We supply fire brigades and works fire crews with pump and hose equipment. They ask for a portable ground monitor that is aimed by radio, so that nobody has to stand beside the jet.

1. Volume is 300 a year. Cost to us is at most EUR 4,500, complete with handset and battery.
2. It is fed by two DN65 hoses with KYK65 push-on couplings (male end: head 68.5 mm, shank 63.5 mm). With those ends removed, it must take 2.5 inch NH hose (77.9 mm, 7.5 threads an inch).
3. One hose alone must be able to feed it, without water leaving by the other inlet.
4. It delivers 40 L/s at 8 bar at the nozzle. Waterway and stand must bear 16 bar.
5. The straight jet reaches 50 m. Changing to a wide fog takes 5 s at most.
6. It aims 60 degrees to each side and from 35 to 80 degrees of elevation, at 8 degrees/s or faster.
7. It is controlled by radio from 120 m and from the machine itself, and can sweep unattended.
8. A stop command or loss of the radio link stops all powered movement. The aim holds without power, and the crew can still aim with a flat battery.
9. It runs 4 hours of sweeping on a 24 V battery, at a mean draw of 30 W.
10. It stands unattended on open ground and must not tip or slide. Crews can strap it to two fixed points ahead.
11. Two people in gloves carry it. It weighs at most 36 kg, and each hand has 45 mm of room.
12. Stowed, it fits a vehicle locker 1,100 mm long, 500 mm wide and 650 mm high.
13. Protection is IP64. It is stored wet in unheated vehicles, so water must not stay inside.

The designer's answer:

**1. What the jet does to the stand**

At 8 bar water leaves at √(2 × 800,000 / 1,000) = 40 m/s. So 40 L/s pushes back with 40 kg/s × 40 m/s = 1.6 kN, and at 16 bar with 3.2 kN. The second figure sizes legs, swivels and anchor.

At 35 degrees and 8 bar the level share is 1.31 kN. Jet and weight press down with about 1.19 kN, so friction alone would need a coefficient of 1.1. Ballast for a coefficient of 0.5 would bring the machine to some 170 kg. I therefore use spikes and a rotating anchor eye at the front. The eye carries 400 kg (3.9 kN), against 3.2 kN × cos 30° = 2.8 kN at the lowest aim I build.

**2. Keeping the jet from turning the machine**

A nozzle hung beside the riser is the shortest layout. With the tilt joint's 107 mm of offset, the working jet at 35 degrees would turn the pan joint with 1.31 kN × 0.107 m = 140 N m. Instead a loop carries the water up, over to the right and down into the tilt joint from the side. The jet's line then crosses both axes, and the drives meet only friction and the nozzle's weight, about 11 N m.

The tilt axis lies 153 mm ahead of the pan axis and 240 mm up. At 35 degrees the jet's line meets the ground 190 mm behind the pan axis. Rear leg spikes at 132 mm would let it tip back, so a fifth spike stands under the inlet, at 371 mm.

**3. Legs that fold into the locker**

Fixed legs would leave the stand 820 mm wide, against a 500 mm locker. Each side has two legs on one 12 mm shoulder screw, and one sprung 10 mm pin locks both, open and folded.

With the jet upright and panned toward it, a front leg takes about 1.2 kN at 16 bar. At the base's edge that gives 1,210 N × 357 mm / 772 mm³ = 560 MPa. Quenched wear plate yields at 1,200 MPa, so 9.53 mm is enough in front. Behind, 7.94 mm would yield at 2.1 kN (536 mm³, 307 mm to the base's edge); the load there has still to be worked out. The plate comes hardened, so it needs no heat treatment after cutting and bending.

**4. Two swivels from one set of pieces**

Pan and tilt share housing, spigot, wheel, worm, case and motor, which doubles each batch and serves the cost. Two four-point bearings, 80 × 100 × 10 mm, sit 44 mm apart around a 64 mm waterway. With the jet upright at 16 bar each pan bearing takes 3.2 kN × 153 / 44 = 11.1 kN across, against a 15 kN rating. The thrust beside it brings them to an estimated 0.85 of what they may bear.

A spur drive would need a brake to hold the aim. A single-start worm with 4.8 degrees of lead holds by friction:

- **Torque:** 2.4 N m from the gearhead × 54 teeth × 0.42 efficiency = 54 N m.
- **Speed:** 3,000 rpm / 36 / 54 = 1.54 rpm, or 9.2 degrees/s.
- **By hand:** a handwheel on each worm moves its joint 6.7 degrees a turn. It also has to back-drive the gearhead.

Encoders would report the angle, but a sweep needs only the ends of the range. A nut on the worm's threaded tail works two microswitches, and a hardened dowel stops the joint 3 degrees further on. The bronze wheel has plain helical teeth, hobbed in one pass. This is cheaper than a throated wheel, but the teeth touch at a point until they have run in.

**5. Water in, water out**

Each inlet has a rubber-faced flap, which shuts if its hose fails. A swivel collar with the NH thread takes either a hose or the push-on adapter. Automatic valves under the base bend and at the foot of the loop open below 0.5 bar and drain most of the waterway.

Each swivel has a water seal and a backup seal, with a weep hole between them. A leak shows outside before it reaches the gears.

**6. Jet and fog from one ring gap**

A 76 mm baffle leaves a ring gap of 1,000 mm², and 1,000 mm² × 40 m/s = 40 L/s. Six vanes straighten the flow. A sleeve outside the barrel gathers the ring into a jet when forward, and frees a 90 degree cone when drawn back. A 500 N actuator moves it 25 mm at 6 mm/s, in 4.2 s. Breakout is estimated at 490 N, so the margin lies in the 750 N peak.

**7. Control that fails still**

A stop relay feeds all three motor drivers. The receiver holds it in, and it drops on the stop key or on loss of the link. The controller cannot override it. A fresh press on the panel restores local control when the handset is off.

The battery has a 20 mm plug and the drives 16 mm plugs, so the battery fits no drive socket. Three like plugs would let the crew swap a pair, and the jet would swing when it should rise. So the nozzle's plug has two contacts, the tilt's five and the pan's six, one of them empty. Their cables hang in a loop to a clip on the pan housing, with slack for the pan.

**8. Processes at 300 a year**

- **Sand castings, A356 aged to T6:** base, inlet, housings, bends and elbow. The loop's 90 mm pipe turns on a 50 mm radius, too tight for tube bending, and die-casting tools would not pay back. Cores need draft and open ends; sealing faces get 2 mm of stock. Pressure asks little of the 4.5 mm loop wall: 1.6 MPa × 81 / 9 = 14 MPa.
- **Turned 6061:** collars, adapters, spigots and nozzle. Spigots, barrel and sleeve are hard anodised.
- **Worms:** stainless 420, turned, hardened and ground.
- **Sheet 5052:** control box and bracket, laser cut and folded; the box is welded tight.
- **Bought:** gear motors, actuator, bearings, seals, valves, switches, battery, radio, handwheels and warning plate.

**9. Order of assembly**

1. Weld the inlet to the base and the two bends to each other, each clocked by a small key. Test and coat them.
2. Fit sump valve, tail spike, anchor eye, locks and legs with their spikes, then flaps, collars and couplings.
3. Build the pan swivel on the base and the tilt swivel on the outlet elbow. Set the limit nuts and switches against the hard stops, and fit the pan handwheel.
4. Put the water seals and the loop's drain valve into the bends, and screw the bends to the tilt housing, then to the pan housing.
5. Add the tilt handwheel with its shaft, the grips and the gauge.
6. Build the nozzle, screw it on and pin the actuator to its sleeve.
7. Glue the warning plate to the box, wire the box on its bracket, bolt it down and plug in the cables.

For service, four screws free each housing from its bend, which exposes the water seals. On the tilt side the bracket of the handwheel's shaft comes off too. The nozzle unscrews with a pin spanner once the actuator is unpinned.

**10. Check against the brief**

Three changes I call for, the wider ring gap under point 4, the straps under point 10 and the narrower bores under point 13, are still missing from the model that follows, and all hold up its release.

1. Volume: met by these processes. Cost: not shown; quotes must be added up against EUR 4,500 before release. Shared drives, limit switches, plain wheels and sand castings serve it.
2. Couplings: met, both kinds: 68.5 / 63.5 mm push-on and 77.9 mm NH thread.
3. One hose alone: to be tested; each inlet has its own flap for it.
4. Flow: missed by whatever the nozzle loses, as 40 L/s is without losses. A longer baffle stem must widen the ring gap, by an amount to be found in a flow test. 16 bar: to be tested. The base is estimated at 139 MPa of its 165 MPa yield, and the pivots sink about 18 mm of the 24 mm under them.
5. Throw: to be tested, estimated at 60 m. Pattern change: 4.2 s of 5 s at rated speed, not shown under load. Breakout and running force must be measured; above 750 N for the first or 500 N for the second, it needs a stronger actuator.
6. Aim: met, 70 degrees each way and 30 to 90 degrees, at 9.2 degrees/s.
7. Control: to be tested. The panel has buttons for every movement and for the sweep, and the radio set is rated for 150 m.
8. Stop on command or lost link: to be tested; the relay is laid out for it. Holding under the jet's vibration and effort at the handwheels: to be tested.
9. Running time: 24 V × 6 Ah / 30 W = 4.8 h when new and warm. Whether 4 h remain in frost and with age is to be tested; if not, it takes a larger battery.
10. Standing: tipping met by calculation. Even at 30 degrees the jet's line meets the ground 263 mm from the pan axis, and the nearest edge between spikes on that side lies 318 mm off. Sliding: missed without straps; with them to be tested, since at 60 degrees of pan they must lead well out to the sides. If a crew leaves them off, the sliding machine can hurt someone, so both straps must come fastened to the anchor eye. How their rolls are held there, clear of the legs, has still to be worked out. A plate on the control box, above the inlets, forbids water until the straps are tight.
11. Mass: estimated at 28 kg without the straps, to be weighed with them; 15% more would still pass. Hand room: met. Grips 15 mm lower would leave only 37 mm beside the lugs, so the lugs hold them high enough for 37 + 15 = 52 mm there, and 65 mm under the middle of each grip.
12. Locker: met, 993 × 430 × 564 mm with legs folded and the turret straight ahead.
13. IP64: to be tested. Draining: missed. Some water stays in the 78 mm elbow behind the spigot's 64 mm bore, in the 64 mm adapters behind the flap seats' 53 mm, and in the inlet's 100 mm hub behind its 85 mm neck. Each must be narrowed until its floor lies no lower than the edge it drains over.

Three weak spots stay open: the wheel's point contact when new, which calls for a wear test; the bearings' thin margin at 16 bar, which their maker must confirm; and drivers that shut off if both joints are held at full torque for minutes, where a heat test must show whether they need more cooling.

design.py (build123d, millimetres) builds the pieces and their assembly, and ends with product, the parts list, where each made piece names the folder of its shop programs. Its other words: bodies: what moves as one, the first standing still; joins: how the copies of a body hold; joints: a tree, each at 0 in the pose drawn; stops: copies that meet at the end of a range; couples: gears, screws, belts and cables; followers: pushed along until they touch; springs: their two ends; cables: drawn only; order: each copy with the way it comes from, and how far; show: about six seconds of the product at work; carries: the load of its use; yearly: how many are made in a year; spec: the ratings, loads, sizes and flows of such a product; drives: what moves each axis; tools: tool points with their payload. Part 1 of 4:

FILE: design.py
"""Portable radio-controlled fire monitor: twin DN65 inlets, worm-driven pan and tilt, electric jet/fog nozzle."""

import math
from functools import cache

from build123d import *


# ---- Axes and pose
PAN, PAN_LIMIT = -5, 70  # as it stands, and each way from straight ahead
ELEVATION, ELEVATION_RANGE = 62, (30, 90)
SLEEVE_STROKE, SLEEVE_OVER = (-16, 9), 1  # where the actuator's end switches are set, full fog and straight jet, and from there to each stop
SLEEVE_RANGE = (SLEEVE_STROKE[0] - SLEEVE_OVER, SLEEVE_STROKE[1] + SLEEVE_OVER)
PAN_Z = 248  # height of the pan worm
TILT_X, TILT_Y, TILT_Z = 153, -107, 240  # middle of the tilt wheel
WORM_SLOPE = 15  # the tilt worm rises to the rear
STOCK, BLEND = 2, 4  # on the machined faces of castings, and in their corners
LEG_BREAK, RIM_BREAK = 0.5, 0.8  # chamfers where the crew takes hold: all round the legs, and on the cast rims of the bends' flanges
DOWEL_D, DOWEL_L, DOWEL_FIT = 8, 28, 0.02  # the swivels' hardened stop dowels, in holes reamed this much under size

# ---- Threads and seals
NH_D, NH_PITCH, NH_RELIEF = 77.9, 3.387, 80  # 2.5 inch NH fire hose thread
GASKET_D, GASKET_BORE, GASKET_T, GASKET_SQUEEZE = 78, 62, 3, 0.4
CORD, GLAND_W, GLAND_DEPTH = 3, 4, 2.5  # O-rings and their grooves
THIN_CORD, THIN_GLAND_W, THIN_GLAND_DEPTH = 2, 2.65, 1.6
FINE = 1.5  # pitch of the large metric threads
FOAM_T, FOAM_SET = 3, 2  # foam gaskets, free and squeezed
BONDED_SEALS = {"gauge": (10.37, 12.35, 15.88, 2.03), "drain": (24.7, 27.33, 32, 2), "sump": (16.7, 19.2, 24, 1.5)}  # bore of lip and of ring, outside, thickness

# ---- Base
PIPE_D, PIPE_BORE, PIPE_BEND, PIPE_RISE, PIPE_Z = 100, 91, 58, 6, 76
PIPE_L, PIPE_SPIGOT, SOCKET_L, WELD_PLAY = 229, 93, 16, 0.2
WELD_KEY_D, WELD_KEY_L, WELD_KEY_IN, WELD_SLOT_W = 4, 5.5, 2, 4.05  # a peg under each socket clocks the pipe for welding
PLATE_Z, PLATE_TOP, PLATE_WING = 53, 67, 44.5
BEAM_X, BEAM_SLOPE, BEAM_TOPS = -15, 10, ((0, 86), (85, 84), (130, 67))  # the plate is thickened from wing to wing: rear edge, the run of its flank, and heights across
RIB_X, RIB_T, RIB_TOP, RIB_END = 31, 10, 112, 104  # a gusset ahead of the pivots, like the one behind them
KEEL_Z, KEELS = 36, ((10, 26), (-69, 12))  # two ribs under the plate, whose ends stop the legs, open and folded: middle and width
PLATE_CORNERS = [(-74, 107), (32, 124), (54, 62)]
PAD_X, PAD_Z, PAD_L, PAD_W, PAD_HOLES = -178, 150, 28, 80, 60
EYE_X, EYE_Z = 58, 80  # anchor eye
SUMP_X, SUMP_Z, SUMP_D, SUMP_THREAD = -PIPE_BEND, 28, 28, 16  # drain at the lowest point of the waterway
HUB_D, HUB_L = 110, 52
BRANCH_D, BRANCH_BORE, BRANCH_ANGLE, BRANCH_L = 91, 82, 20, 156
TAIL_X, TAIL_BOSS = 132, 50  # rear spike
TIE_FROM, TIE_T = 72, 8  # a web in the fork ties its roof to its floor against the pressure

# ---- Inlets, measured from the collar's inner end
BRANCH_END, BRANCH_SPIGOT, BRANCH_GROOVE, BRANCH_SEAT = 32, 88, 85.3, 76
COLLAR_D, COLLAR_L, COLLAR_RIM, COLLAR_RIM_W, COLLAR_NOTCHES = 98, 57, 108, 9, 16
WIRE, WIRE_BORE, WIRE_Z, WIRE_ARC, WIRE_GROOVE_W, COLLAR_GROOVE = 2.5, 85.5, 12, 345, 2.65, 90.7
WINDOW_L, WINDOW_W, WINDOW_ANGLE = 24, 3.175, 180  # through which the wire is wound in
SEAT_Z, SEAT_END, SEAT_BORE, SEAT_PIN_X = 23, 36, 53, 41  # check flap; a pin keeps its hinge on top
FLAP_D, FLAP_T, FACING_T, FLAP_PIN_X, FLAP_PIN_Z, FLAP_LUG_W = 59, 4, 2, 33, 16, 10
FLAP_HANGS, FLAP_OPENS = 12, 62
ADAPTER_D, ADAPTER_STEP, ADAPTER_NECK, ADAPTER_END = 88, 80, 72, 96
NIPPLE_Z, NIPPLE_THREAD, NIPPLE_SHANK_Z, NIPPLE_SEAL_Z, NIPPLE_GLAND_W, NIPPLE_GLAND_D = 72, 62, 88, 90.5, 2.65, 66.7  # O-ring 63 x 2
BARB_D, SHANK_D, NIPPLE_BORE, BARB_Z, NIPPLE_END = 68.5, 63.5, 56, 143, 158  # KYK65 push-on male end
RELEASE_Z, RELEASE_L, RELEASE_FLANGE = 103, 39, 90

# ---- Legs
PIVOT_Y, PIVOT_D, PIVOT_L, PIVOT_HEAD_Z = 74, 12, 50, 32.7
PIVOT_SEAT = PIVOT_HEAD_Z + PIVOT_L  # the nut clamps its washer to the shoulder, and leaves the legs 0.3 of play
LEG_ROOT, LEG_TIP, LEG_DROOP, LEG_BEND_R = 51, 22, 3, 20
FRONT_T, REAR_T = 9.53, 7.94  # at 16 bar with the jet upright, a front leg bears 560 MPa and the pivots sink 18 of their 24
FRONT_LEG = dict(length=409, angle=45, bend=82, t=FRONT_T, z=PLATE_Z - FRONT_T - 0.04)
REAR_LEG = dict(length=352, angle=112, bend=72, t=REAR_T, z=FRONT_LEG["z"] - REAR_T - 0.04)
LEG_OVER, HEEL_SEAT_W = 3, 24  # open or folded, the pin drops in this many degrees before the leg meets its stop, and so takes the load alone
LOCK_R, LOCK_ANGLE, LOCK_D, LOCK_HOLE, LOCK_TRACK_W, LOCK_TRAVEL = 32, 85, 10, 10.5, 21, 17
LOCK_TIP, LOCK_SHOULDER, LOCK_ROOF, LOCK_TOP, LOCK_SEAT = 37, 75, 104, 107, 72
HEEL_ANGLE = LOCK_ANGLE + FRONT_LEG["angle"] - 180  # where the heel of an open leg lies, at the end of the front leg's track
KNOB_D, KNOB_H = 24, 10

# ---- Swivel, measured along its axis from the worm
WATERWAY, SEAL_D, NOSE_D, RING_BORE, RING_D, RING_W, RING_FLOAT = 64, 76, 75.7, 80, 100, 10, 0.1
WHEEL_MODULE, WHEEL_TEETH, WHEEL_FACE, WHEEL_HUB, WHEEL_HUB_D, WHEEL_BORE = 2, 54, 11, 34, 89, 80.06
WHEEL_D, WHEEL_PRESSURE, WHEEL_BACKLASH = 112.4, 14.5, 0.14  # over the teeth, their pressure angle, and their play on the worm when new
RING_END = WHEEL_HUB / 2 + RING_W
SPIGOT_FOOT, SPIGOT_FLANGE_T, SPIGOT_FLANGE_D, SPIGOT_PILOT, SPIGOT_NOSE = -45, 10, 126, 9, 52
SPIGOT_CIRCLE, SPIGOT_HEAD_Z, LOCK_THREAD, LOCK_RING_D, LOCK_RING_W = 100, -41.5, 78, 90, 7
SPIGOT_PIN_D, SPIGOT_PIN_L, SPIGOT_PIN_OUT = 4, 12, 5  # it clocks the spigot, whose two stop recesses differ
RECESS_TOP, BACKUP_SEAL_Z, WEEP_Z, WATER_SEAL_Z = 35, 37, 42.2, 44.5  # both seals lie in the bend and run on the hard-anodised nose; what passes the first leaves by the weep hole
WEEP_D, WEEP_SLOPE, WEEP_ANGLES, FLANGE_SEAL_Z = 3, 6, {"pan": 270, "tilt": 210}, 27.5
DRIP_D, DRIP_R, DRIP_ANGLE = 3, 60, 195  # it drains the gear room, upright or on its side
STOP_R, STOP_OVER, STOP_DEPTH, STOP_W, STOP_OUT, STOP_HOLE = 61, 3, 5, 10, 6, 23
FOOT_FLANGE_D, FOOT_FLANGE_T = 116, 12
HOUSING_D, HOUSING_H, HOUSING_BORE, HOUSING_LIP, HOUSING_FOOT = 144, 33, 116, 87, 136
HUB_STEP = 2.5  # the hub behind the loop bend's flange stands square this high; above that its edge is chamfered
FLANGE_T, FLANGE_CIRCLE, FLANGE_HUB, PILOT_D, PILOT_L, RECESS_D = 10, 130, 112, HOUSING_BORE - 0.1, 17, 95
FLANGE_ANGLES = {"pan": (30, 150, 210, 330), "tilt": (0, 120, 180, 300)}
NIPPLE_ANGLE = 135
CLIP_ANGLES, CLIP_Z, CLIP_BORE, CLIP_T, CLIP_W, CLIP_REACH = (90, 225), -20, 13, 1.2, 10, 14  # cable clips of the pan and of the tilt housing

# ---- Worm drive, measured along the worm from its middle
WORM_D, WORM_L, WORM_SHAFT, JOURNAL, WORM_END, TAIL_END, TAIL_D, TAIL_PITCH = 24, 38, 16, 12, 124, 100, 6, 0.75
LEAD_ANGLE = math.degrees(math.asin(WHEEL_MODULE / WORM_D))
WORM_LEAD = math.pi * WHEEL_MODULE / math.cos(math.radians(LEAD_ANGLE))
CENTRES, BACKLASH, END_PLAY, SHIM_T = 66.2, 0.2, 0.03, 0.5  # a shim is picked to leave the worm this end play, a thirtieth of a degree of its joint
TUBE_D, TUBE_END, TUBE_BORE, WORM_BEARING_Z, WORM_BEARING_W = 52, 64, 32, 50, 10
GEAR_MODULE, GEAR_TEETH, GEAR_FACE, GEAR_L, GEAR_Z, SHAFT_D = 1.5, 32, 6, 13.5, 78, 10  # the lid keeps the gears on their keys
GEAR_CENTRES = GEAR_MODULE * GEAR_TEETH
CASE_W, CASE_END, CASE_FLOOR, CASE_TOP, CASE_CAVITY, CASE_CIRCLE, LID_T = 60, 90, 76, 92, 53, 41, 4.76
LID_HOLES = [(x, y) for x in (-24, CASE_END - 6) for y in (-24, 24)]
MOTOR_W, MOTOR_OFFSET, MOTOR_HOLES, GEARHEAD_L, MOTOR_FLANGE_T, MOTOR_COLLAR_L, MOTOR_CAN_L, MOTOR_CAP_L = 60, 10, 49.5, 41, 3, 5, 73, 13
CAP_D, CAP_BORE, CAP_END, CARRIER_T, CARRIER_CIRCLE, CARRIER_TOP, WALL_X, WALL_T, WALL_W = 48, 44, 105, 5, 38, 102, 5.1, 5.4, 36
NUT_OUT, NUT_L, NUT_WING, SWITCH_Y = 86.5, 13, 2, 12
SWITCH_TRIP = 6.39  # height of the lever where it switches; the joint meets its stop 0.32 further on, and the lever its own after 0.56
SWITCH_SLOT_W, SWITCH_SETTING = 2.381, 1  # each switch is set in its slots, by 9 degrees of its joint either way
DRIVE_LEAD, MOTOR_LEAD = 6, 4
UNDERSIDES = (270, 180)  # the way down, round the pan worm and round the tilt worm
CAP_PORT_Z, CAP_PORTS, PORT_THREAD, PORT_SEAT, PORT_SEAT_D = 84, (130, 185), 12, 22.5, 18  # glands for the drive cable and the motor lead, on the cap's underside
CAP_ROOM, CAP_FLAT, CAP_STEP, CAP_CORNER = 43.6, 16, 73, 5  # beyond the carrier's screws the bore has a flat square to each gland, which leaves a wall for its thread
CAP_DRAIN_D, CAP_DRAINS = 2.5, ((180, 71.5), (sum(CAP_PORTS) / 2, 100.5))  # angle and place of the lowest points each side of that step
HANDWHEEL_D, HANDWHEEL_Z, HANDWHEEL_PIN = 120, 102, 11
TILT_HANDWHEEL_Z, COUPLING_D, COUPLING_Z, COUPLING_L = 272, 24, 100, 50
BRACKET_PAD, BRACKET_T, BRACKET_HOLES, BRACKET_HOLE_D = 55, 4.76, 16, 6.6  # the wide holes let the bush find the shaft

# ---- Loop
LOOP_D, LOOP_BORE, LOOP_Y, ARCH_Z, RISER_BEND, LOOP_BEND = 90, 81, -210, 413, 70, 50
COLLAR_BAND, BAND_FROM, BAND_TO, LOOP_SPIGOT = 100, -92, -156, 87.5
HANDLE_Z, LUG_W, LUG_T, LUG_FLAT, LUG_STOCK = 523, 29, 12, 14, 2  # a gloved hand has 52 beside the lugs, and 65 under the middle of each grip
FAR_LUG_Y, NEAR_LUG_Y = -54, -184
# The outer and inner flank of the far lug, with its gusset, and of the near one, which leans out over the weld: out from the lug's face, and down from the grip
LUG_FLANKS = (([(2, 51), (6, 73)], [(-14, 43), (-32, 73)]), ([(2, 37), (-26, 57), (-26, 67)], [(-14, 30), (-60, 67)]))
GRIP_D, GRIP_L, CORE_D, CORE_L = 27, 108, 19, 104
GAUGE_Y, GAUGE_LEAN, GAUGE_SEAT, GAUGE_D = -82, 38, 54, 42
DRAIN_D, DRAIN_Z, DRAIN_END = 44, 64, 62

# ---- Nozzle, measured along the jet from the tilt axis
ELBOW_D, ELBOW_BORE, ELBOW_BEND, ELBOW_END, OUTLET_L = 87, 78, 50, 129, 24
BARREL_D, BARREL_END, BARREL_HEAD, BARREL_HEAD_L, VANES_D, VANES_L, VANES = 87, 280, 100, 12, 68, 20, 6
VANES_Z = ELBOW_END + OUTLET_L + GASKET_T - GASKET_SQUEEZE
BELL_D, BELL_FROM, BELL_TO, BELL_RAMP = 74, 179, 266, 12  # the bore widens between vanes and lip, which slows the water round the baffle's foot
SLEEVE_Z, SLEEVE_D, HEAD_Z, HEAD_D, SLEEVE_END, CONE_L = 195, 100, 234, 126, 308, 11
WIPER_Z, POST_Z, POST_SEAT, POST_TIP, TRACK_D = 214, 245, 62, 6, 81  # the track runs all round, wherever the barrel's thread ends
BARREL_COLLAR, SLEEVE_PLAY, BAND_W, BAND_T, GUIDE_BANDS = 263, 0.4, 4, 1.55, {BARREL_D: 207, BARREL_HEAD: 265}  # the sleeve runs on two PTFE rings, and touches no metal
BAFFLE_D, BAFFLE_LIFT, BAFFLE_FOOT, BAFFLE_KNOB, BAFFLE_END, BAFFLE_FLUTES, STEM_D = 76, 7.5, 250, 54, 321, 14, 14
ACTUATOR_X, ACTUATOR_D, ACTUATOR_Z, ACTUATOR_L, ACTUATOR_LUG_T, ACTUATOR_LUG_W = 78, 30, 124, 80, 9, 36

# ---- Control box
BOX_X, BOX_L, BOX_Y, BOX_W, BOX_TOP, BOX_H = -216, 150, 35, 178, 306, 139  # front face, length, middle, width; the pan drive passes its bracket by 25
BOX_T, BOX_R, BOX_GAP, FRAME_T, FRAME_SIDE, FRAME_RAIL = 1.21, 1.5, 0.1, 3.04, 16, 10  # sheet, folds, gap of the welds and the frame in its mouth
BOX_SCREWS = [(BOX_Y + y * (BOX_W / 2 - 9), BOX_TOP - BOX_H / 2 + z * 52) for y in (-1, 1) for z in (-1, 1)]
MOUNT_X, MOUNT_T, MOUNT_R, MOUNT_FOOT, MOUNT_TOE = BOX_X + FOAM_SET, 4.76, 7.2, 84, -163
BATTERY_W, BATTERY_H = 45, 118
BATTERY_Y = BOX_Y - BOX_W / 2 - 1 - BATTERY_W / 2
BATTERY_SCREWS = [(BATTERY_Y, BOX_TOP - BATTERY_H / 2 + z) for z in (-40, 40)]
BUTTON_PITCH, BUTTON_X, BUTTON_Y = 25, -340, 36
BUTTONS = [(BUTTON_X, BUTTON_Y + (k - 2.5) * BUTTON_PITCH) for k in range(6)] + [(-289, -17)]
MAIN_SWITCH, METER, METER_CUT, ANTENNA = (-258, -17), (-272, 62), (39, 69), (-225, 113)
METER_RIM, METER_SEAL_T, METER_SEAL_SET, VENT = 5, 1.5, 1, (-250, 100)
SOCKETS = [(-26, 188, 16), (1, 188, 16), (28, 188, 16), (60, 190, 20)]  # across, height and shell: nozzle, tilt, pan, and the battery, whose plug fits no other
SOCKET_PANEL, SOCKET_SEATS, PLUG_RING_Z = 2, {16: 21, 20: 25}, 4.5  # the bracket is counterbored from inside for the flanges of the GX16 and GX20 sockets, so that the plugs' rings screw home
BOARD_Y, BOARD_Z, BOARD_L, BOARD_W, BOARD_T, BOARD_R, BOARD_HOLES, STANDOFF = 16, 246, 104, 84, 1.6, 2, (96, 76), 12
HEADERS = {"nozzle": (36, -33), "tilt": (15, -33), "pan": (-11, -33), "battery": (-34, -33), "switch": (-41, 3), "buttons": (20, 35), "meter": (-14, 35), "receiver": (-31, 35)}  # on the board
SWITCH_PEG, SWITCH_PEG_D = (5.62, 3.48), 1.8  # the locating peg of the main switch's header, from its middle, to the Molex Mega-Fit pattern
RECEIVER_Y, RECEIVER_HOLES = 90, 60
HANDSET = (-149, 22)


def sin(angle):
    return math.sin(math.radians(angle))


def cos(angle):
    return math.cos(math.radians(angle))


def polar(radius, angle):
    return radius * cos(angle), radius * sin(angle)


def frame(origin, z=(0, 0, 1), x=None):
    """A place whose Z, and X if given, point these ways."""
    return Plane(origin, x_dir=x, z_dir=z).location


# ---- Frames
UP, DOWN = (Align.CENTER, Align.CENTER, Align.MIN), (Align.CENTER, Align.CENTER, Align.MAX)
FLIP = Rot(180, 0, 0)
TURRET = Rot(0, 0, PAN)
PAN_JOINT = TURRET * Pos(0, 0, PAN_Z) * Rot(0, 0, 180)
TILT_JOINT = TURRET * frame((TILT_X, TILT_Y, TILT_Z), (0, -1, 0), (sin(WORM_SLOPE), 0, cos(WORM_SLOPE)))
JOINTS = (PAN_JOINT, TILT_JOINT)
DRIVES = (PAN_JOINT * frame((CENTRES, 0, 0), (0, -1, 0), (1, 0, 0)), TILT_JOINT * frame((CENTRES, 0, 0), (0, 1, 0), (1, 0, 0)))
CAPS = [drive * Rot(0, 0, under - 180) for drive, under in zip(DRIVES, UNDERSIDES)]  # carrier, switches and cap are turned so that -X is down
RANGES = ((-PAN_LIMIT - PAN, PAN_LIMIT - PAN), tuple(e - ELEVATION for e in ELEVATION_RANGE))
SPIGOT_TURNS = (-PAN, 180 + ELEVATION - sum(ELEVATION_RANGE) / 2)  # each joint uses its own stop recess
WORM_TURNS = (180 + WHEEL_TEETH * SPIGOT_TURNS[0], 180 - WHEEL_TEETH * SPIGOT_TURNS[1])
NUT_RATE = WHEEL_TEETH * TAIL_PITCH / 360  # mm of the limit nut for one degree of its joint
GUN = TURRET * frame((TILT_X, 0, TILT_Z), (cos(ELEVATION), 0, sin(ELEVATION)), (0, 1, 0))
BASE_TOP = PAN_Z + SPIGOT_FOOT
RISER_Z = PAN_Z + HOUSING_H
LOOP_FACE = TILT_Y - HOUSING_H
LOOP_L = math.hypot(TILT_X, ARCH_Z - TILT_Z)
LOOP_LEAN = math.degrees(math.atan2(ARCH_Z - TILT_Z, -TILT_X)) - (90 - WORM_SLOPE)  # from the tilt worm to the falling leg
LOOP = TILT_JOINT * Pos(0, 0, HOUSING_H) * Rot(0, 0, LOOP_LEAN)
PIPE_END = frame((-PIPE_L * cos(PIPE_RISE), 0, PIPE_Z + PIPE_L * sin(PIPE_RISE)), (-cos(PIPE_RISE), 0, sin(PIPE_RISE)), (0, 1, 0))
WYE = frame(PIPE_END.position, (sin(PIPE_RISE), 0, cos(PIPE_RISE)), (-cos(PIPE_RISE), 0, sin(PIPE_RISE)))
BRANCHES = [frame((*polar(BRANCH_L, a), 0), (*polar(1, a), 0), (0, 0, 1)) for a in (BRANCH_ANGLE, -BRANCH_ANGLE)]
SIDES = (-1, 1)  # right and left
ARCH = Vector(0, 0, ARCH_Z - RISER_Z)
GAUGE_PORT = frame(ARCH + (-GAUGE_SEAT * cos(GAUGE_LEAN), GAUGE_Y, GAUGE_SEAT * sin(GAUGE_LEAN)), (-cos(GAUGE_LEAN), 0, sin(GAUGE_LEAN)), (0, -1, 0))
BRACKET_SEAT = frame(ARCH + (-BRACKET_PAD * cos(WORM_SLOPE), TILT_Y, BRACKET_PAD * sin(WORM_SLOPE)), (-cos(WORM_SLOPE), 0, sin(WORM_SLOPE)), (sin(WORM_SLOPE), 0, cos(WORM_SLOPE)))
BRACKET_DROP = (ARCH_Z - TILT_Z) * cos(WORM_SLOPE) - TILT_X * sin(WORM_SLOPE) - CENTRES
ELBOW_FACE = frame((TILT_Y - SPIGOT_FOOT, 0, 0), (-1, 0, 0), (0, 0, 1))
ELBOW_HOLES = SPIGOT_TURNS[1] + 90 - WORM_SLOPE - ELEVATION + 30
DRAIN_PORT = frame((-DRAIN_END, 0, DRAIN_Z), (-1, 0, 0), (0, 0, 1))
BOX = frame((BOX_X - BOX_L, BOX_Y, BOX_TOP - BOX_H / 2), (1, 0, 0), (0, 1, 0))
HINGE = frame((FLAP_PIN_X, 0, FLAP_PIN_Z), (0, -1, 0), (1, 0, 0))
WELD_KEYS = (PIPE_END * frame((0, PIPE_SPIGOT / 2 - WELD_KEY_IN, -SOCKET_L / 2), (0, 1, 0), (0, 0, -1)),
             TURRET * frame((0, BAND_TO + SOCKET_L / 2, ARCH_Z - LOOP_SPIGOT / 2 + WELD_KEY_IN), (0, 0, -1), (0, 1, 0)))
RISER = TURRET * Pos(0, 0, RISER_Z)
SUMP_PORT = Pos(SUMP_X, 0, SUMP_Z) * FLIP


def pivot(side):
    return 0, side * PIVOT_Y


def lock_place(side):
    return LOCK_R * cos(LOCK_ANGLE), side * (PIVOT_Y + LOCK_R * sin(LOCK_ANGLE))


def heel_seat(side):
    """The centre of the round seat in which the heels of both legs stop."""
    at = HEEL_ANGLE - LEG_OVER
    (x, y), (u, v) = polar(LOCK_R, at), polar((HEEL_SEAT_W - LOCK_TRACK_W) / 2, at + 90)
    return x + u, side * (PIVOT_Y + y + v)


def track_room(side):
    """The centre of the recess that takes the other end of a folded front leg's track."""
    x, y = polar(LOCK_R, LOCK_ANGLE + 180 - FRONT_LEG["angle"] + LEG_OVER)
    return x, side * (PIVOT_Y + y)


# ---- Sketches
def profile(*corners):
    """Half section of a round piece. A corner is (diameter, z), with a chamfer or, if negative, a radius as a third figure."""
    with BuildSketch(Plane.XZ) as half:
        Polygon(*[(d / 2, z) for d, z, *_ in corners], align=None)
        for d, z, size in (c for c in corners if len(c) == 3):
            corner = half.vertices().sort_by_distance((d / 2, z, 0))[0]
            chamfer(corner, size) if size > 0 else fillet(corner, -size)
    return half.sketch


def gland(d, z, bore=None, width=GLAND_W, depth=GLAND_DEPTH):
    """The corners of a groove that starts at z on a diameter d, for a ring that bears in that bore."""
    root = (bore or round(d)) - 2 * depth
    return (d, z), (root, z), (root, z + width), (d, z + width)


def pipe(d, radius, *points):
    """A round bar along straights and bends of one radius."""
    with BuildPart() as bar:
        with BuildLine() as path:
            FilletPolyline(*points, radius=radius)
        with BuildSketch(Plane(points[0], z_dir=Vector(points[1]) - Vector(points[0]))):
            Circle(d / 2)
        sweep(path=path.line)
    return bar.part


def turned(*corners):
    """A round body about Z."""
    with BuildPart() as body:
        revolve(profile(*corners), Axis.Z)
    return body.part


def drafted(plane, length, width, reach):
    """A pad that draws from the sand both ways along the plane's normal."""
    with BuildPart() as pad:
        for offset, less in ((-reach, 0.06 * reach), (0, 0), (reach, 0.06 * reach)):
            with BuildSketch(plane.offset(offset)):
                RectangleRounded(length - less, width - less, 3)
        loft(ruled=True)
    return pad.part


def gear_outline(module, teeth, backlash=BACKLASH / 2):
    """Involute teeth of 20 degrees, with a tooth on +X."""
    pitch_r = module * teeth / 2
    pressure = math.radians(20)
    base_r, root_r, tip_r = pitch_r * math.cos(pressure), pitch_r - 1.25 * module, pitch_r + module

    def half_tooth(r):
        roll = math.acos(min(base_r / r, 1))
        return math.degrees(math.pi / 2 / teeth - backlash / 2 / pitch_r + math.tan(pressure) - pressure - math.tan(roll) + roll)

    radii = [root_r + (tip_r - root_r) * k / 5 for k in range(6)]
    with BuildSketch() as outline:
        with BuildLine():
            for middle in (360 / teeth * k for k in range(teeth)):
                rise = [polar(r, middle - half_tooth(r)) for r in radii]
                fall = [polar(r, middle + half_tooth(r)) for r in reversed(radii)]
                Spline(*rise)
                ThreePointArc(rise[-1], polar(tip_r, middle), fall[0])
                Spline(*fall)
                ThreePointArc(fall[-1], polar(root_r, middle + 180 / teeth), polar(root_r, middle + 360 / teeth - half_tooth(root_r)))
        make_face()
    return outline.sketch


def blind(d, depth, drill=None):
    """The room of a tapped hole that goes down from z = 0: thread, tap drill and its point."""
    core = d - {3: 0.5, 4: 0.7, 5: 0.8, 6: 1, 8: 1.2, 10: 1.5, 12: 1.8}[d]
    drill = drill or depth + 2 * (d - core)
    return turned((0, 0), (d, 0), (d, -depth), (core, -depth), (core, -drill), (0, -drill - 0.18 * core))


# ---- Castings: each has its body as it leaves the sand, its core, and its machined form
def foot_flange():
    """The flange that takes a spigot, with its stock; z = 0 is the finished face."""
    return turned((0, STOCK + 3), (FOOT_FLANGE_D, STOCK), (FOOT_FLANGE_D, -FOOT_FLANGE_T + 1, -4), (80, -2 * FOOT_FLANGE_T), (0, -2 * FOOT_FLANGE_T))


def foot_socket():
    """What is cut from a foot flange: its face and the spigot's socket."""
    return turned((0, 10), (FOOT_FLANGE_D + 4, 10), (FOOT_FLANGE_D + 4, 0), (SEAL_D, 0, 1), (SEAL_D, -SPIGOT_PILOT - 1), (0, -SPIGOT_PILOT - 1))


def foot_core(bore):
    return turned((0, 34), (SEAL_D - 8, 32), (SEAL_D - 5, 6), (SEAL_D - 5, -SPIGOT_PILOT + 1), (bore, -FOOT_FLANGE_T), (0, -FOOT_FLANGE_T))


def loop_flange():
    """The flange that closes a gear housing, with its stock; z = 0 is the finished face."""
    return turned((0, -PILOT_L - STOCK - 3), (HOUSING_BORE + 2 * STOCK, -PILOT_L - STOCK), (HOUSING_BORE + 2 * STOCK, -STOCK - 1), (HOUSING_D, -STOCK),
                  (HOUSING_D, FLANGE_T + STOCK), (FLANGE_HUB - 6, FLANGE_T + STOCK + 1.5, -6), (LOOP_D - 6, 27), (0, 27))


def loop_flange_cuts(weep):
    """Bearing seat, recess, and the bore with its two seal grooves; face and pilot with its groove; the back that bears the screws; both edges of the rim; the weep hole."""
    ring, recess, nose, out = RING_END + RING_FLOAT - HOUSING_H, RECESS_TOP - HOUSING_H, SPIGOT_NOSE + 1 - HOUSING_H, HOUSING_D + 6
    rim = HOUSING_D - 2 * RIM_BREAK
    return [turned((0, -30), (out, -30), (out, (out - rim) / 2), (rim, 0), (PILOT_D, 0), *gland(PILOT_D, FLANGE_SEAL_Z - HOUSING_H, HOUSING_BORE, THIN_GLAND_W, THIN_GLAND_DEPTH)[::-1], (PILOT_D, -PILOT_L, 0.5), (RING_D, -PILOT_L, 0.5),
                   (RING_D, ring), (RECESS_D, ring), (RECESS_D, recess), (SEAL_D, recess, 0.5), *gland(SEAL_D, BACKUP_SEAL_Z - HOUSING_H, NOSE_D, THIN_GLAND_W, -THIN_GLAND_DEPTH),
                   *gland(SEAL_D, WATER_SEAL_Z - HOUSING_H, NOSE_D, GLAND_W, -GLAND_DEPTH), (SEAL_D, nose), (0, nose)),
            turned((FLANGE_HUB, FLANGE_T), (rim, FLANGE_T), (out, FLANGE_T - (out - rim) / 2), (out, FLANGE_T + 5), (FLANGE_HUB, FLANGE_T + 5)),
            weep_hole(weep) * turned((0, 1), (WEEP_D, 1), (WEEP_D, -WEEP_L), (0, -WEEP_L))]


WEEP_L = (HOUSING_D - SEAL_D) / 2 + 1


def weep_hole(angle):
    """Its mouth on the flange's rim; it rises to the bore between the seals."""
    drop = (HOUSING_D - SEAL_D) / 2 * sin(WEEP_SLOPE) / cos(WEEP_SLOPE)
    return frame((*polar(HOUSING_D / 2, angle), WEEP_Z - HOUSING_H - drop), (*polar(cos(WEEP_SLOPE), angle), -sin(WEEP_SLOPE)))


def loop_flange_core():
    return turned((0, -54), (RECESS_D - 8, -52), (RECESS_D - 5, -27), (RECESS_D - 5, -2), (SEAL_D - 5, 0), (SEAL_D - 5, 15.5), (LOOP_BORE, 20), (0, 20))


def weld_socket(d, outside):
    """What is cut for a pipe of that diameter to enter and be welded; z = 0 is the face."""
    return turned((0, 8), (outside, 8), (outside, 0), (d + WELD_PLAY, 0, 0.5), (d + WELD_PLAY, -SOCKET_L), (0, -SOCKET_L))


def weld_spigot(d, outside):
    """What is cut from a pipe's end to enter its socket; z = 0 is the shoulder."""
    return turned((outside, 0), (d, 0), (d, SOCKET_L, 0.5), (0, SOCKET_L), (0, SOCKET_L + 8), (outside, SOCKET_L + 8))


def weld_slot():
    """What is cut from a spigot's end to pass the weld key, in the key's axes."""
    with BuildPart() as slot:
        with Locations((-WELD_KEY_D / 2 - 0.5, 0, 0)):
            Box(SOCKET_L, WELD_SLOT_W, 8, align=(Align.MIN, Align.CENTER, Align.CENTER))
    return slot.part


def weld_key_blank():
    return profile((0, 0), (WELD_KEY_D - 0.04, 0, 0.4), (WELD_KEY_D - 0.04, WELD_KEY_L), (0, WELD_KEY_L))


def make_weld_key():
    with BuildPart() as key:
        revolve(weld_key_blank(), Axis.Z)
    return key.part


def spigot_pin_hole(angle):
    """In a foot flange."""
    depth = SPIGOT_PIN_L - SPIGOT_PIN_OUT
    return Pos(*polar(SPIGOT_CIRCLE / 2, angle)) * turned((0, 0), (SPIGOT_PIN_D, 0), (SPIGOT_PIN_D, -depth), (0, -depth - 0.7))


def base_path(top, past):
    return (0, 0, BASE_TOP - top), (0, 0, PIPE_Z), (PIPE_END * Pos(0, 0, past)).position


def plate_section():
    """The leg plate with its beam, before its outline is cut; it is drafted from the middle to each side."""
    reach = BEAM_TOPS[-1][0]
    with BuildPart() as plate:
        for y, beam in (*[(-y, z) for y, z in BEAM_TOPS[:0:-1]], *BEAM_TOPS):
            draft = 2.5 * abs(y) / reach
            under, top, rear = PLATE_Z - 4 + draft, PLATE_TOP + 2 - draft, BEAM_X + draft
            with BuildSketch(Plane.XZ.offset(y)):
                Polygon((-80, under), (80, under), (80, top), (RIB_X + RIB_T / 2 + 2, top), (RIB_X, beam), (rear, beam), (rear - BEAM_SLOPE, top), (-80, top), align=None)
        loft(ruled=True)
    return plate.part


@cache
def base_casting():
    with BuildPart() as body:
        add(pipe(PIPE_D, PIPE_BEND, *base_path(FOOT_FLANGE_T - 1, STOCK)))
        with Locations((0, 0, BASE_TOP)):
            add(foot_flange())
        fillet(body.edges(Select.NEW), BLEND)
        with Locations(SUMP_PORT):
            add(turned((0, STOCK + 0.6), (SUMP_D, STOCK), (SUMP_D + 1, -14), (0, -14)))
        fillet(body.edges(Select.NEW), 3)
        with BuildPart():  # leg plate
            with BuildSketch(Plane.XY.offset(PLATE_Z - 5)):
                Polygon((-76, 0), *[(x, -y) for x, y in PLATE_CORNERS], (EYE_X, -18), (EYE_X + 0.5, 0), (EYE_X, 18), *PLATE_CORNERS[::-1], align=None)
                fillet([v for v in vertices() if abs(v.Y) > 50], 6)
            extrude(amount=45)
            add(plate_section(), mode=Mode.INTERSECT)
        fillet(body.edges(Select.NEW), BLEND)
        add(drafted(Plane((EYE_X - 26, 0, EYE_Z), (1, 0, 0), (0, -1, 0)), 56, 44, 11))  # web under the bend, which takes the anchor eye
        for y, thick, high in ((-104, 5, 8), (0, 10, 64), (104, 5, 8)):  # gusset
            with BuildSketch(Plane((-66, y, PLATE_TOP - 6), (1, 0, 0), (0, -1, 0))):
                Rectangle(thick, high, align=(Align.CENTER, Align.MIN))
        loft(ruled=True)
        for y, thick, high in ((-RIB_END, RIB_T - 4, 12), (0, RIB_T, RIB_TOP - PLATE_TOP + 6), (RIB_END, RIB_T - 4, 12)):  # front gusset
            with BuildSketch(Plane((RIB_X, y, PLATE_TOP - 6), (1, 0, 0), (0, -1, 0))):
                Rectangle(thick, high, align=(Align.CENTER, Align.MIN))
        loft(ruled=True)
        for x, width in KEELS:
            add(drafted(Plane((x, 0, (KEEL_Z + PLATE_Z + 2) / 2), (1, 0, 0), (0, -1, 0)), width, PLATE_Z + 2 - KEEL_Z, PLATE_WING + STOCK))
        add(drafted(Plane((PAD_X, 0, PAD_Z - 20), (1, 0, 0), (0, -1, 0)), PAD_L, 46, PAD_W / 2))
    return body.part


@cache
def base_core():
    with BuildPart() as core:
        add(pipe(PIPE_BORE, PIPE_BEND, *base_path(FOOT_FLANGE_T + 8, 40)))
        with Locations((0, 0, BASE_TOP)):
            add(foot_core(SEAL_D + 2))
            add(turned((0, -FOOT_FLANGE_T), (SEAL_D + 2, -FOOT_FLANGE_T), (PIPE_BORE, -FOOT_FLANGE_T - 8), (0, -FOOT_FLANGE_T - 8)))
    return core.part


def make_base():
    with BuildPart() as base:
        add(base_casting())
        add(base_core(), mode=Mode.SUBTRACT)
        with Locations((0, 0, BASE_TOP)):
            add(foot_socket(), mode=Mode.SUBTRACT)
            with PolarLocations(SPIGOT_CIRCLE / 2, 6, 30):
                add(blind(6, 10, 11.6), mode=Mode.SUBTRACT)
            add(spigot_pin_hole(180), mode=Mode.SUBTRACT)
        with Locations(PIPE_END):  # socket for the Y
            add(weld_socket(PIPE_SPIGOT, PIPE_D + 4), mode=Mode.SUBTRACT)
        with Locations(WELD_KEYS[0]):
            Cylinder(WELD_KEY_D / 2, 10, align=UP, mode=Mode.SUBTRACT)
        with Locations(SUMP_PORT):  # M16 x 1.5
            Cylinder(SUMP_D / 2 + 4, 4, align=UP, mode=Mode.SUBTRACT)
            Cylinder(SUMP_THREAD / 2, 14, align=DOWN, mode=Mode.SUBTRACT)
        with Locations(*[(0, side * (PLATE_WING + 50), PLATE_Z) for side in SIDES]):  # faces for the legs
            Box(200, 100, PLATE_Z - KEEL_Z + 1, align=DOWN, mode=Mode.SUBTRACT)
        with BuildSketch(Plane.XY.offset(PLATE_Z)):  # seats for the heels
            with Locations(*[heel_seat(side) for side in SIDES]):
                SlotCenterPoint((30, 0), (0, 0), HEEL_SEAT_W)
        extrude(amount=KEEL_Z - 1 - PLATE_Z, mode=Mode.SUBTRACT)
        with Locations(*[(*track_room(side), PLATE_Z) for side in SIDES]):
            Cylinder(HEEL_SEAT_W / 2, PLATE_Z - KEEL_Z, align=DOWN, mode=Mode.SUBTRACT)
        for side in SIDES:
            for place, d in ((pivot(side), PIVOT_D), (lock_place(side), 16)):
                with Locations((*place, PLATE_Z)):
                    Cylinder(d / 2, PIVOT_SEAT - PLATE_Z, align=UP, mode=Mode.SUBTRACT)
            for place, d, seat in ((lock_place(side), 24, LOCK_SEAT), (pivot(side), 22, PIVOT_SEAT)):
                with Locations((*place, seat)):
                    Cylinder(d / 2, PIVOT_SEAT + STOCK - LOCK_SEAT, align=UP, mode=Mode.SUBTRACT)
        with Locations((PAD_X, 0, PAD_Z)):
            Box(PAD_L + 4, PAD_W + 4, 6, align=UP, mode=Mode.SUBTRACT)
            with GridLocations(1, PAD_HOLES, 1, 2):
                add(blind(8, 11.6, 13.5), mode=Mode.SUBTRACT)
        with Locations(frame((EYE_X, 0, EYE_Z), (1, 0, 0), (0, 1, 0))):
            Box(52, 80, 5, align=UP, mode=Mode.SUBTRACT)
            add(blind(10, 19.5, 22), mode=Mode.SUBTRACT)
    return base.part


@cache
def inlet_y_casting():
    with BuildPart() as body:
        with Locations(Rot(0, 90, 0)):
            add(turned((0, -SOCKET_L - STOCK - 3), (PIPE_SPIGOT + 2 * STOCK, -SOCKET_L - STOCK), (PIPE_SPIGOT + 2 * STOCK, -STOCK - 0.5, -2), (HUB_D, -STOCK), (HUB_D, HUB_L, -12), (BRANCH_D - 20, HUB_L + 50), (0, HUB_L + 50)))
        with Locations(*BRANCHES):
            add(turned((0, 12 - BRANCH_L), (BRANCH_D - 8, 12 - BRANCH_L), (BRANCH_D, 40 - BRANCH_L), (BRANCH_D, BRANCH_END + STOCK), (0, BRANCH_END + STOCK + 2.5)))
        fillet(body.edges(Select.NEW), BLEND)
        with Locations((TAIL_X, 0, 0)):  # boss for the rear spike, and the web in the fork
            add(turned((0, -TAIL_BOSS - STOCK), (24, -TAIL_BOSS - STOCK), (30, 0), (26, 24, -6), (0, 24)))
        fillet(body.edges(Select.NEW), BLEND)
    return body.part


@cache
def inlet_y_core():
    with BuildPart() as core:
        with Locations(Rot(0, 90, 0)):
            add(turned((0, -52), (BRANCH_BORE, -50), (BRANCH_BORE + 3, -24), (BRANCH_BORE + 3, 0), (HUB_D - 10, 12), (HUB_D - 10, HUB_L - 1), (BRANCH_BORE - 20, HUB_L + 48), (0, HUB_L + 48)))
        with Locations(*BRANCHES):
            add(turned((0, 20 - BRANCH_L), (BRANCH_BORE - 12, 20 - BRANCH_L), (BRANCH_BORE, 46 - BRANCH_L), (BRANCH_BORE, -14), (BRANCH_SEAT - 4, 2), (BRANCH_SEAT - 4, BRANCH_END + 6),
                       (BRANCH_SEAT - 7, BRANCH_END + 32), (0, BRANCH_END + 34)))
        with BuildPart(mode=Mode.SUBTRACT):  # the tie web, with draft from its middle
            for z, more in ((-HUB_D / 2, 3), (0, 0), (HUB_D / 2, 3)):
                with BuildSketch(Plane.XY.offset(z)):
                    with Locations(((TIE_FROM + BRANCH_L) / 2, 0)):
                        SlotOverall(BRANCH_L - TIE_FROM + more, TIE_T + more)
            loft(ruled=True)
    return core.part


def make_inlet_y():
    groove, out = (WIRE_Z + WIRE - WIRE_GROOVE_W, WIRE_Z + WIRE), BRANCH_D + 3
    with BuildPart() as wye:
        add(inlet_y_casting())
        add(inlet_y_core(), mode=Mode.SUBTRACT)
        with Locations(Rot(0, -90, 0)):
            add(weld_spigot(PIPE_SPIGOT, HUB_D + 4), mode=Mode.SUBTRACT)
        with Locations(WYE.inverse() * WELD_KEYS[0]):
            add(weld_slot(), mode=Mode.SUBTRACT)
        with Locations(*BRANCHES):  # spigot and groove for the collar, bore for the flap seat
            add(turned((0, -6), (BRANCH_SEAT, -6), (BRANCH_SEAT, BRANCH_END, 1), (BRANCH_SPIGOT - 0.2, BRANCH_END, 0.5), (BRANCH_SPIGOT - 0.2, groove[1]), (BRANCH_GROOVE, groove[1]),
                       (BRANCH_GROOVE, groove[0]), (BRANCH_SPIGOT - 0.2, groove[0]), (BRANCH_SPIGOT - 0.2, -0.5), (out, -0.5), (out, BRANCH_END + 8), (0, BRANCH_END + 8)), mode=Mode.SUBTRACT)
            with Locations((SEAT_PIN_X, 0, BRANCH_END)):
                add(turned((0, 0), (2, 0), (2, -7), (0, -7.4)), mode=Mode.SUBTRACT)
        with Locations(Pos(TAIL_X, 0, -TAIL_BOSS) * FLIP):
            Cylinder(14, 4, align=UP, mode=Mode.SUBTRACT)
            add(blind(10, 16), mode=Mode.SUBTRACT)
    return wye.part


def tube_ends():
    return [frame((CENTRES, side * TUBE_END, 0), (0, side, 0), (1, 0, 0)) for side in SIDES]


@cache
def gear_housing_casting():
    with BuildPart() as body:
        revolve(profile((0, -HOUSING_H - STOCK), (HOUSING_FOOT, -HOUSING_H - STOCK), (HOUSING_D, 0), (HOUSING_D - 1.3, HOUSING_H + STOCK), (0, HOUSING_H + STOCK)), Axis.Z)
        with Locations(tube_ends()[0] * Pos(0, 0, -TUBE_END)):
            add(turned((0, -TUBE_END - STOCK - 1.5), (TUBE_D, -TUBE_END - STOCK), (TUBE_D, TUBE_END + STOCK), (0, TUBE_END + STOCK + 1.5)))
        fillet(body.edges(Select.NEW), 2.5)
    return body.part


@cache
def gear_housing_core():
    with BuildPart() as core:
        revolve(profile((0, -56), (HOUSING_LIP - 9, -56), (HOUSING_LIP - 5, -HOUSING_H - STOCK), (HOUSING_LIP - 5, -RING_END + STOCK), (RING_D - 5, -RING_END + STOCK + 1), (RING_D - 5, -9),
                        (HOUSING_BORE + 8, -9, -3), (HOUSING_BORE + 14, 11, -3), (HOUSING_BORE - 5, 13), (HOUSING_BORE - 5, HOUSING_H + STOCK), (HOUSING_BORE - 9, 56), (0, 56)), Axis.Z)
        with Locations(tube_ends()[0] * Pos(0, 0, -TUBE_END)):
            add(turned((0, -TUBE_END - 26), (TUBE_BORE - 7, -TUBE_END - 25), (TUBE_BORE - 5, -TUBE_END - 5), (TUBE_BORE - 5, TUBE_END + 5), (TUBE_BORE - 7, TUBE_END + 25), (0, TUBE_END + 26)))
    return core.part


def gear_housing_bores():
    """From the flange face down: room for the wheel, bearing seat, recess and lip."""
    return [(HOUSING_BORE + 1, HOUSING_H), (HOUSING_BORE, HOUSING_H - 0.5), (HOUSING_BORE, -11), (RING_D + 1, -11), (RING_D, -11.5), (RING_D, -RING_END), (RECESS_D - 1, -RING_END), (RECESS_D - 1, -RING_END - 0.8),
            (HOUSING_LIP, -RING_END - 0.8), (HOUSING_LIP, 1 - HOUSING_H)]


def clip_seats():
    """On the housing's drafted wall, with X toward its foot."""
    flare = (HOUSING_D - HOUSING_FOOT) / 2 / (HOUSING_H + STOCK)
    return [frame((*polar(HOUSING_D / 2 + flare * CLIP_Z, a), CLIP_Z), (*polar(1, a), -flare), (*polar(-flare, a), -1)) for a in CLIP_ANGLES]


def make_gear_housing():
    with BuildPart() as housing:
        add(gear_housing_casting())
        add(gear_housing_core(), mode=Mode.SUBTRACT)
        revolve(profile((0, -40), (HOUSING_D, -40), (HOUSING_D, -HOUSING_H), (HOUSING_LIP + 2, -HOUSING_H), *gear_housing_bores()[::-1], (HOUSING_D + 4, HOUSING_H), (HOUSING_D + 4, 40), (0, 40)), Axis.Z, mode=Mode.SUBTRACT)
        with Locations(*tube_ends()):  # both ends alike: either takes the case or the switch carrier
            add(turned((0, -TUBE_END), (TUBE_BORE, -TUBE_END), (TUBE_BORE, 0, 0.5), (TUBE_D + 4, 0), (TUBE_D + 4, 5), (0, 5)), mode=Mode.SUBTRACT)
            with PolarLocations(CASE_CIRCLE / 2, 4):
                add(blind(4, 10), mode=Mode.SUBTRACT)
            with PolarLocations(CARRIER_CIRCLE / 2, 4, 45):
                add(blind(3, 8), mode=Mode.SUBTRACT)
        with Locations(*[(*polar(FLANGE_CIRCLE / 2, a), HOUSING_H) for angles in FLANGE_ANGLES.values() for a in angles]):
            add(blind(8, 12.2, 14.4), mode=Mode.SUBTRACT)
        with Locations((-STOP_R, 0, -HOUSING_H)):  # it breaks through, and lets the air out
            add(turned((0, 0), (DOWEL_D - DOWEL_FIT, 0), (DOWEL_D - DOWEL_FIT, STOP_HOLE), (0, STOP_HOLE + 2.3)), mode=Mode.SUBTRACT)
        with Locations(frame((*polar(HOUSING_D / 2, NIPPLE_ANGLE), 0), (*polar(1, NIPPLE_ANGLE), 0))):
            Cylinder(3, 16, align=DOWN, mode=Mode.SUBTRACT)
        with Locations((*polar(DRIP_R, DRIP_ANGLE), -HOUSING_H)):
            Cylinder(DRIP_D / 2, HOUSING_H - 6, align=UP, mode=Mode.SUBTRACT)
        with Locations(*clip_seats()):
            add(blind(4, 9.5), mode=Mode.SUBTRACT)
    return housing.part


def riser_path(start, past):
    return (0, 0, start), ARCH, ARCH + (0, BAND_TO - past, 0)


def lug_planes():
    """The handle lugs: each plane is the outer face, and looks along its grip."""
    return [Plane((0, y, HANDLE_Z - RISER_Z), (1, 0, 0), (0, way, 0)) for y, way in ((FAR_LUG_Y, 1), (NEAR_LUG_Y, -1))]

def lug(face, outer, inner):
    """A handle's lug as it is cast, drafted each way from the parting."""
    outer, inner = [(LUG_STOCK, -LUG_W), *outer], [(-LUG_T - LUG_STOCK, -LUG_W), *inner]
    with BuildPart() as body:
        for x, less in ((-LUG_W, 1.2), (0, 0), (LUG_W, 1.2)):
            with BuildSketch(Plane(face.origin + (x, 0, 0), face.z_dir, (face.z_dir.Y, 0, 0))):
                Polygon(*[(out + less, -down) for out, down in inner], *[(out - less, -down) for out, down in outer[::-1]], align=None)
                fillet([v for v in vertices() if 0 < -v.Y < 59], BLEND)
        loft(ruled=True)
        with BuildSketch(Plane(face.origin, (1, 0, 0), (0, -1, 0))):
            Circle(LUG_W / 2)
            Trapezoid(LUG_W + 3, 75, 88.856, align=(Align.CENTER, Align.MAX))
        extrude(amount=70, both=True, mode=Mode.INTERSECT)
    return body.part


@cache
def riser_bend_casting():
    with BuildPart() as body:
        add(pipe(LOOP_D, RISER_BEND, *riser_path(FLANGE_T, -4)))
        add(loop_flange())
        fillet(body.edges(Select.NEW), BLEND)
        with Locations(frame(ARCH + (0, BAND_TO, 0), (0, 1, 0), (1, 0, 0))):  # collar
            band = BAND_FROM - BAND_TO
            add(turned((0, -STOCK - 5), (COLLAR_BAND, -STOCK), (COLLAR_BAND, 34, -2), (COLLAR_BAND - 4, 37, -2), (COLLAR_BAND - 4, band - 3, -2), (LOOP_D - 4, band + 2), (0, band + 2)))
        fillet(body.edges(Select.NEW), BLEND)
        for face, flanks in zip(lug_planes(), LUG_FLANKS):
            add(lug(face, *flanks))
            fillet([e for e in body.edges(Select.NEW) if e.center().Y > BAND_TO], 3)
        for seat, wide, high, low, top in ((GAUGE_PORT, 22, 22, -8, 44.5), (BRACKET_SEAT, 32, 20, -10, 32)):  # bosses, run out to the parting
            with BuildSketch(Plane(seat.position + Plane(seat).z_dir * STOCK, (0, 1, 0), Plane(seat).z_dir)):
                RectangleRounded(wide, high, 9)
            with BuildSketch(Plane((0, seat.position.Y, ARCH.Z + (low + top) / 2), (0, 1, 0), (-1, 0, 0))):
                RectangleRounded(wide + 8, top - low, 9)
            loft()
    return body.part


@cache
def riser_bend_core():
    with BuildPart() as core:
        add(pipe(LOOP_BORE, RISER_BEND, *riser_path(20, 34)))
        add(loop_flange_core())
    return core.part


def make_riser_bend():
    with BuildPart() as riser:
        add(riser_bend_casting())
        add([riser_bend_core(), *loop_flange_cuts(WEEP_ANGLES["pan"] + 180)], mode=Mode.SUBTRACT)
        with Locations(*[(*polar(FLANGE_CIRCLE / 2, a + 180), 0) for a in FLANGE_ANGLES["pan"]]):
            Cylinder(4.5, FLANGE_T, align=UP, mode=Mode.SUBTRACT)
        with Locations(frame(ARCH + (0, BAND_TO, 0), (0, -1, 0))):  # socket for the loop bend
            add(weld_socket(LOOP_SPIGOT, COLLAR_BAND + 4), mode=Mode.SUBTRACT)
        with Locations(RISER.inverse() * WELD_KEYS[1]):
            Cylinder(WELD_KEY_D / 2, 10, align=UP, mode=Mode.SUBTRACT)
        with Locations(*[face.origin + face.z_dir * out - (0, 0, LUG_FLAT) for face in lug_planes() for out in (2, -LUG_T - 2)]):  # seats for grips and washers
            Box(40, 4, 40, align=UP, mode=Mode.SUBTRACT)
        with Locations(*lug_planes()):
            Cylinder(5.5, LUG_T, align=DOWN, mode=Mode.SUBTRACT)
        with Locations(GAUGE_PORT):  # G1/8
            Cylinder(15, 5, align=UP, mode=Mode.SUBTRACT)
            Cylinder(9.73 / 2, 18, align=DOWN, mode=Mode.SUBTRACT)
        with Locations(BRACKET_SEAT):
            Box(26, 36, 5, align=UP, mode=Mode.SUBTRACT)
            with GridLocations(1, BRACKET_HOLES, 1, 2):
                add(blind(5, 8.5, 10), mode=Mode.SUBTRACT)
    return riser.part


LOOP_OUT, LOOP_BAND = LOOP_FACE - LOOP_Y, LOOP_FACE - BAND_TO


def loop_path(start, past):
    return (0, 0, start), (0, 0, LOOP_OUT), (LOOP_L, 0, LOOP_OUT), (LOOP_L, 0, LOOP_BAND - past)


@cache
def loop_bend_casting():
    with BuildPart() as body:
        add(pipe(LOOP_D, LOOP_BEND, *loop_path(FLANGE_T, SOCKET_L + STOCK)))
        add(loop_flange())
        fillet(body.edges(Select.NEW), BLEND)
        with Locations(DRAIN_PORT):
            add(turned((0, STOCK + 1), (DRAIN_D, STOCK, -4), (DRAIN_D + 2, -DRAIN_END - 6), (0, -DRAIN_END - 6)))
        fillet(body.edges(Select.NEW), BLEND)
    return body.part


@cache
def loop_bend_core():
    with BuildPart() as core:
        add(pipe(LOOP_BORE, LOOP_BEND, *loop_path(19.5, SOCKET_L + 36)))
        add(loop_flange_core())
        with Locations(DRAIN_PORT):
            add(turned((0, 24), (17, 23), (19, 4), (19, -14), (DRAIN_D - 10, -20), (DRAIN_D - 10, -DRAIN_END - 4), (0, -DRAIN_END - 4)))
    return core.part


def make_loop_bend():
    with BuildPart() as loop:
        add(loop_bend_casting())
        add([loop_bend_core(), *loop_flange_cuts(WEEP_ANGLES["tilt"] - LOOP_LEAN)], mode=Mode.SUBTRACT)
        with Locations((0, 0, FLANGE_T + HUB_STEP)):
            add(turned((FLANGE_HUB + 2, -1), (FLANGE_HUB + 2, 2), (FLANGE_HUB - 4, 2)), mode=Mode.SUBTRACT)
        with Locations(*[(*polar(FLANGE_CIRCLE / 2, a - LOOP_LEAN), 0) for a in FLANGE_ANGLES["tilt"]]):
            Cylinder(4.5, FLANGE_T, align=UP, mode=Mode.SUBTRACT)
        with Locations(Pos(LOOP_L, 0, LOOP_BAND) * FLIP):
            add(weld_spigot(LOOP_SPIGOT, LOOP_D + 4), mode=Mode.SUBTRACT)
        with Locations(LOOP.inverse() * WELD_KEYS[1]):
            add(weld_slot(), mode=Mode.SUBTRACT)
        with Locations(DRAIN_PORT):  # M24 x 1.5
            Cylinder(DRAIN_D / 2 + 2, 5, align=UP, mode=Mode.SUBTRACT)
            Cylinder(12, 22, align=DOWN, mode=Mode.SUBTRACT)
    return loop.part


def elbow_path(start, end):
    return (ELBOW_FACE * Pos(0, 0, -start)).position, (0, 0, 0), (0, 0, end)


@cache
def outlet_elbow_casting():
    with BuildPart() as body:
        add(pipe(ELBOW_D, ELBOW_BEND, *elbow_path(FOOT_FLANGE_T - 3, ELBOW_END + STOCK)))
        revolve(profile((0, ELBOW_END + STOCK), (ELBOW_D - 1, ELBOW_END + STOCK), (NH_D + 4, ELBOW_END + STOCK + 2), (NH_D + 4, ELBOW_END + OUTLET_L + STOCK),
                        (0, ELBOW_END + OUTLET_L + STOCK + 2.5)), Axis.Z)
        with Locations(ELBOW_FACE):
            add(foot_flange())
        fillet(body.edges(Select.NEW), BLEND)
        with BuildSketch(Plane.XY.offset(ACTUATOR_Z + 3), mode=Mode.PRIVATE) as outline:  # lug for the actuator
            with Locations((ACTUATOR_X / 2 + 10, 0)):
                SlotCenterToCenter(ACTUATOR_X - 20, ACTUATOR_LUG_W)
        slab = drafted(Plane((ACTUATOR_X - 20, 0, ACTUATOR_Z - ACTUATOR_LUG_T / 2), (1, 0, 0), (0, 1, 0)), 140, ACTUATOR_LUG_T + 2 * STOCK + 0.4, 20)
        add(extrude(outline.sketch, -ACTUATOR_LUG_T - 6, mode=Mode.PRIVATE) & slab)
        fillet(body.edges(Select.NEW), BLEND)
    return body.part


@cache
def outlet_elbow_core():
    end = ELBOW_END + OUTLET_L
    with BuildPart() as core:
        add(pipe(ELBOW_BORE, ELBOW_BEND, *elbow_path(FOOT_FLANGE_T - 0.5, ELBOW_END - 30)))
        revolve(profile((0, ELBOW_END - 30), (ELBOW_BORE, ELBOW_END - 30), (WATERWAY, ELBOW_END - 4), (WATERWAY, end + 6), (WATERWAY - 3, end + 32), (0, end + 34)), Axis.Z)
        with Locations(ELBOW_FACE):
            add(foot_core(ELBOW_BORE - 1))
    return core.part


def make_outlet_elbow():
    end = ELBOW_END + OUTLET_L
    with BuildPart() as elbow:
        add(outlet_elbow_casting())
        add(outlet_elbow_core(), mode=Mode.SUBTRACT)
        revolve(profile((ELBOW_D + 4, ELBOW_END), (NH_D - 5, ELBOW_END), (NH_D - 5, ELBOW_END + 6), (NH_D, ELBOW_END + 6), (NH_D, end, 2), (50, end), (50, end + 8), (ELBOW_D + 4, end + 8)), Axis.Z, mode=Mode.SUBTRACT)
        with Locations(ELBOW_FACE):
            add(foot_socket(), mode=Mode.SUBTRACT)
            with PolarLocations(SPIGOT_CIRCLE / 2, 6, ELBOW_HOLES):
                add(blind(6, 10, 11.6), mode=Mode.SUBTRACT)
            add(spigot_pin_hole(ELBOW_HOLES - 30), mode=Mode.SUBTRACT)
        with Locations(*[(ACTUATOR_X + 2, 0, z) for z in (ACTUATOR_Z + 2, ACTUATOR_Z - ACTUATOR_LUG_T - 2)]):
            Box(ACTUATOR_LUG_W, ACTUATOR_LUG_W + 2, 4, mode=Mode.SUBTRACT)
        with BuildSketch(Plane.XY.offset(ACTUATOR_Z)):
            with Locations((ACTUATOR_X + 15, 0)):
                SlotCenterToCenter(30, 12.2)
        extrude(amount=-ACTUATOR_LUG_T, mode=Mode.SUBTRACT)
    return elbow.part


# ---- Inlets: z runs outward along the branch
NOTCH_D, NOTCH_CIRCLE = 9.525, COLLAR_RIM + 2
WINDOW, WINDOW_DEPTH = frame((*polar(COLLAR_D / 2, WINDOW_ANGLE), WIRE_Z + WIRE_GROOVE_W / 2), (*polar(1, WINDOW_ANGLE), 0), (*polar(1, WINDOW_ANGLE + 90), 0)), 7.5


def collar_blank():
    rim, land = COLLAR_L - COLLAR_RIM_W, SEAT_END + 0.2
    return profile((BRANCH_SPIGOT, 0, 1), (COLLAR_D, 0, 1), (COLLAR_D, rim), (COLLAR_RIM, rim, 1.5), (COLLAR_RIM, COLLAR_L, 1.5), (NH_D, COLLAR_L, 1), (NH_D, land + 7), (NH_RELIEF, land + 7),
                   (NH_RELIEF, land), (BRANCH_SPIGOT, land), *gland(BRANCH_SPIGOT, WIRE_Z, COLLAR_GROOVE, WIRE_GROOVE_W, 0)[::-1])


def make_swivel_collar():
    with BuildPart() as collar:
        revolve(collar_blank(), Axis.Z)
        with Locations((0, 0, COLLAR_L)):  # notches for a hook spanner
            with PolarLocations(NOTCH_CIRCLE / 2, COLLAR_NOTCHES):
                Cylinder(NOTCH_D / 2, COLLAR_RIM_W, align=DOWN, mode=Mode.SUBTRACT)
        with BuildSketch(Plane(WINDOW)):
            SlotOverall(WINDOW_L, WINDOW_W)
        extrude(amount=-WINDOW_DEPTH, mode=Mode.SUBTRACT)
    return collar.part


def collar_wire():  # its tail is bent up into the window, and turns with the collar
    tail = WINDOW_ANGLE - 9
    with BuildPart() as wire:
        revolve(profile((WIRE_BORE, 0), (WIRE_BORE + 2 * WIRE, 0), (WIRE_BORE + 2 * WIRE, WIRE), (WIRE_BORE, WIRE)).rotate(Axis.Z, tail), Axis.Z, WIRE_ARC)
        with Locations(Rot(0, 0, tail) * Pos(WIRE_BORE / 2 + 0.2, 0)):
            Box((COLLAR_D - WIRE_BORE) / 2 - 0.5, WIRE, WIRE, align=Align.MIN)
    return wire.part
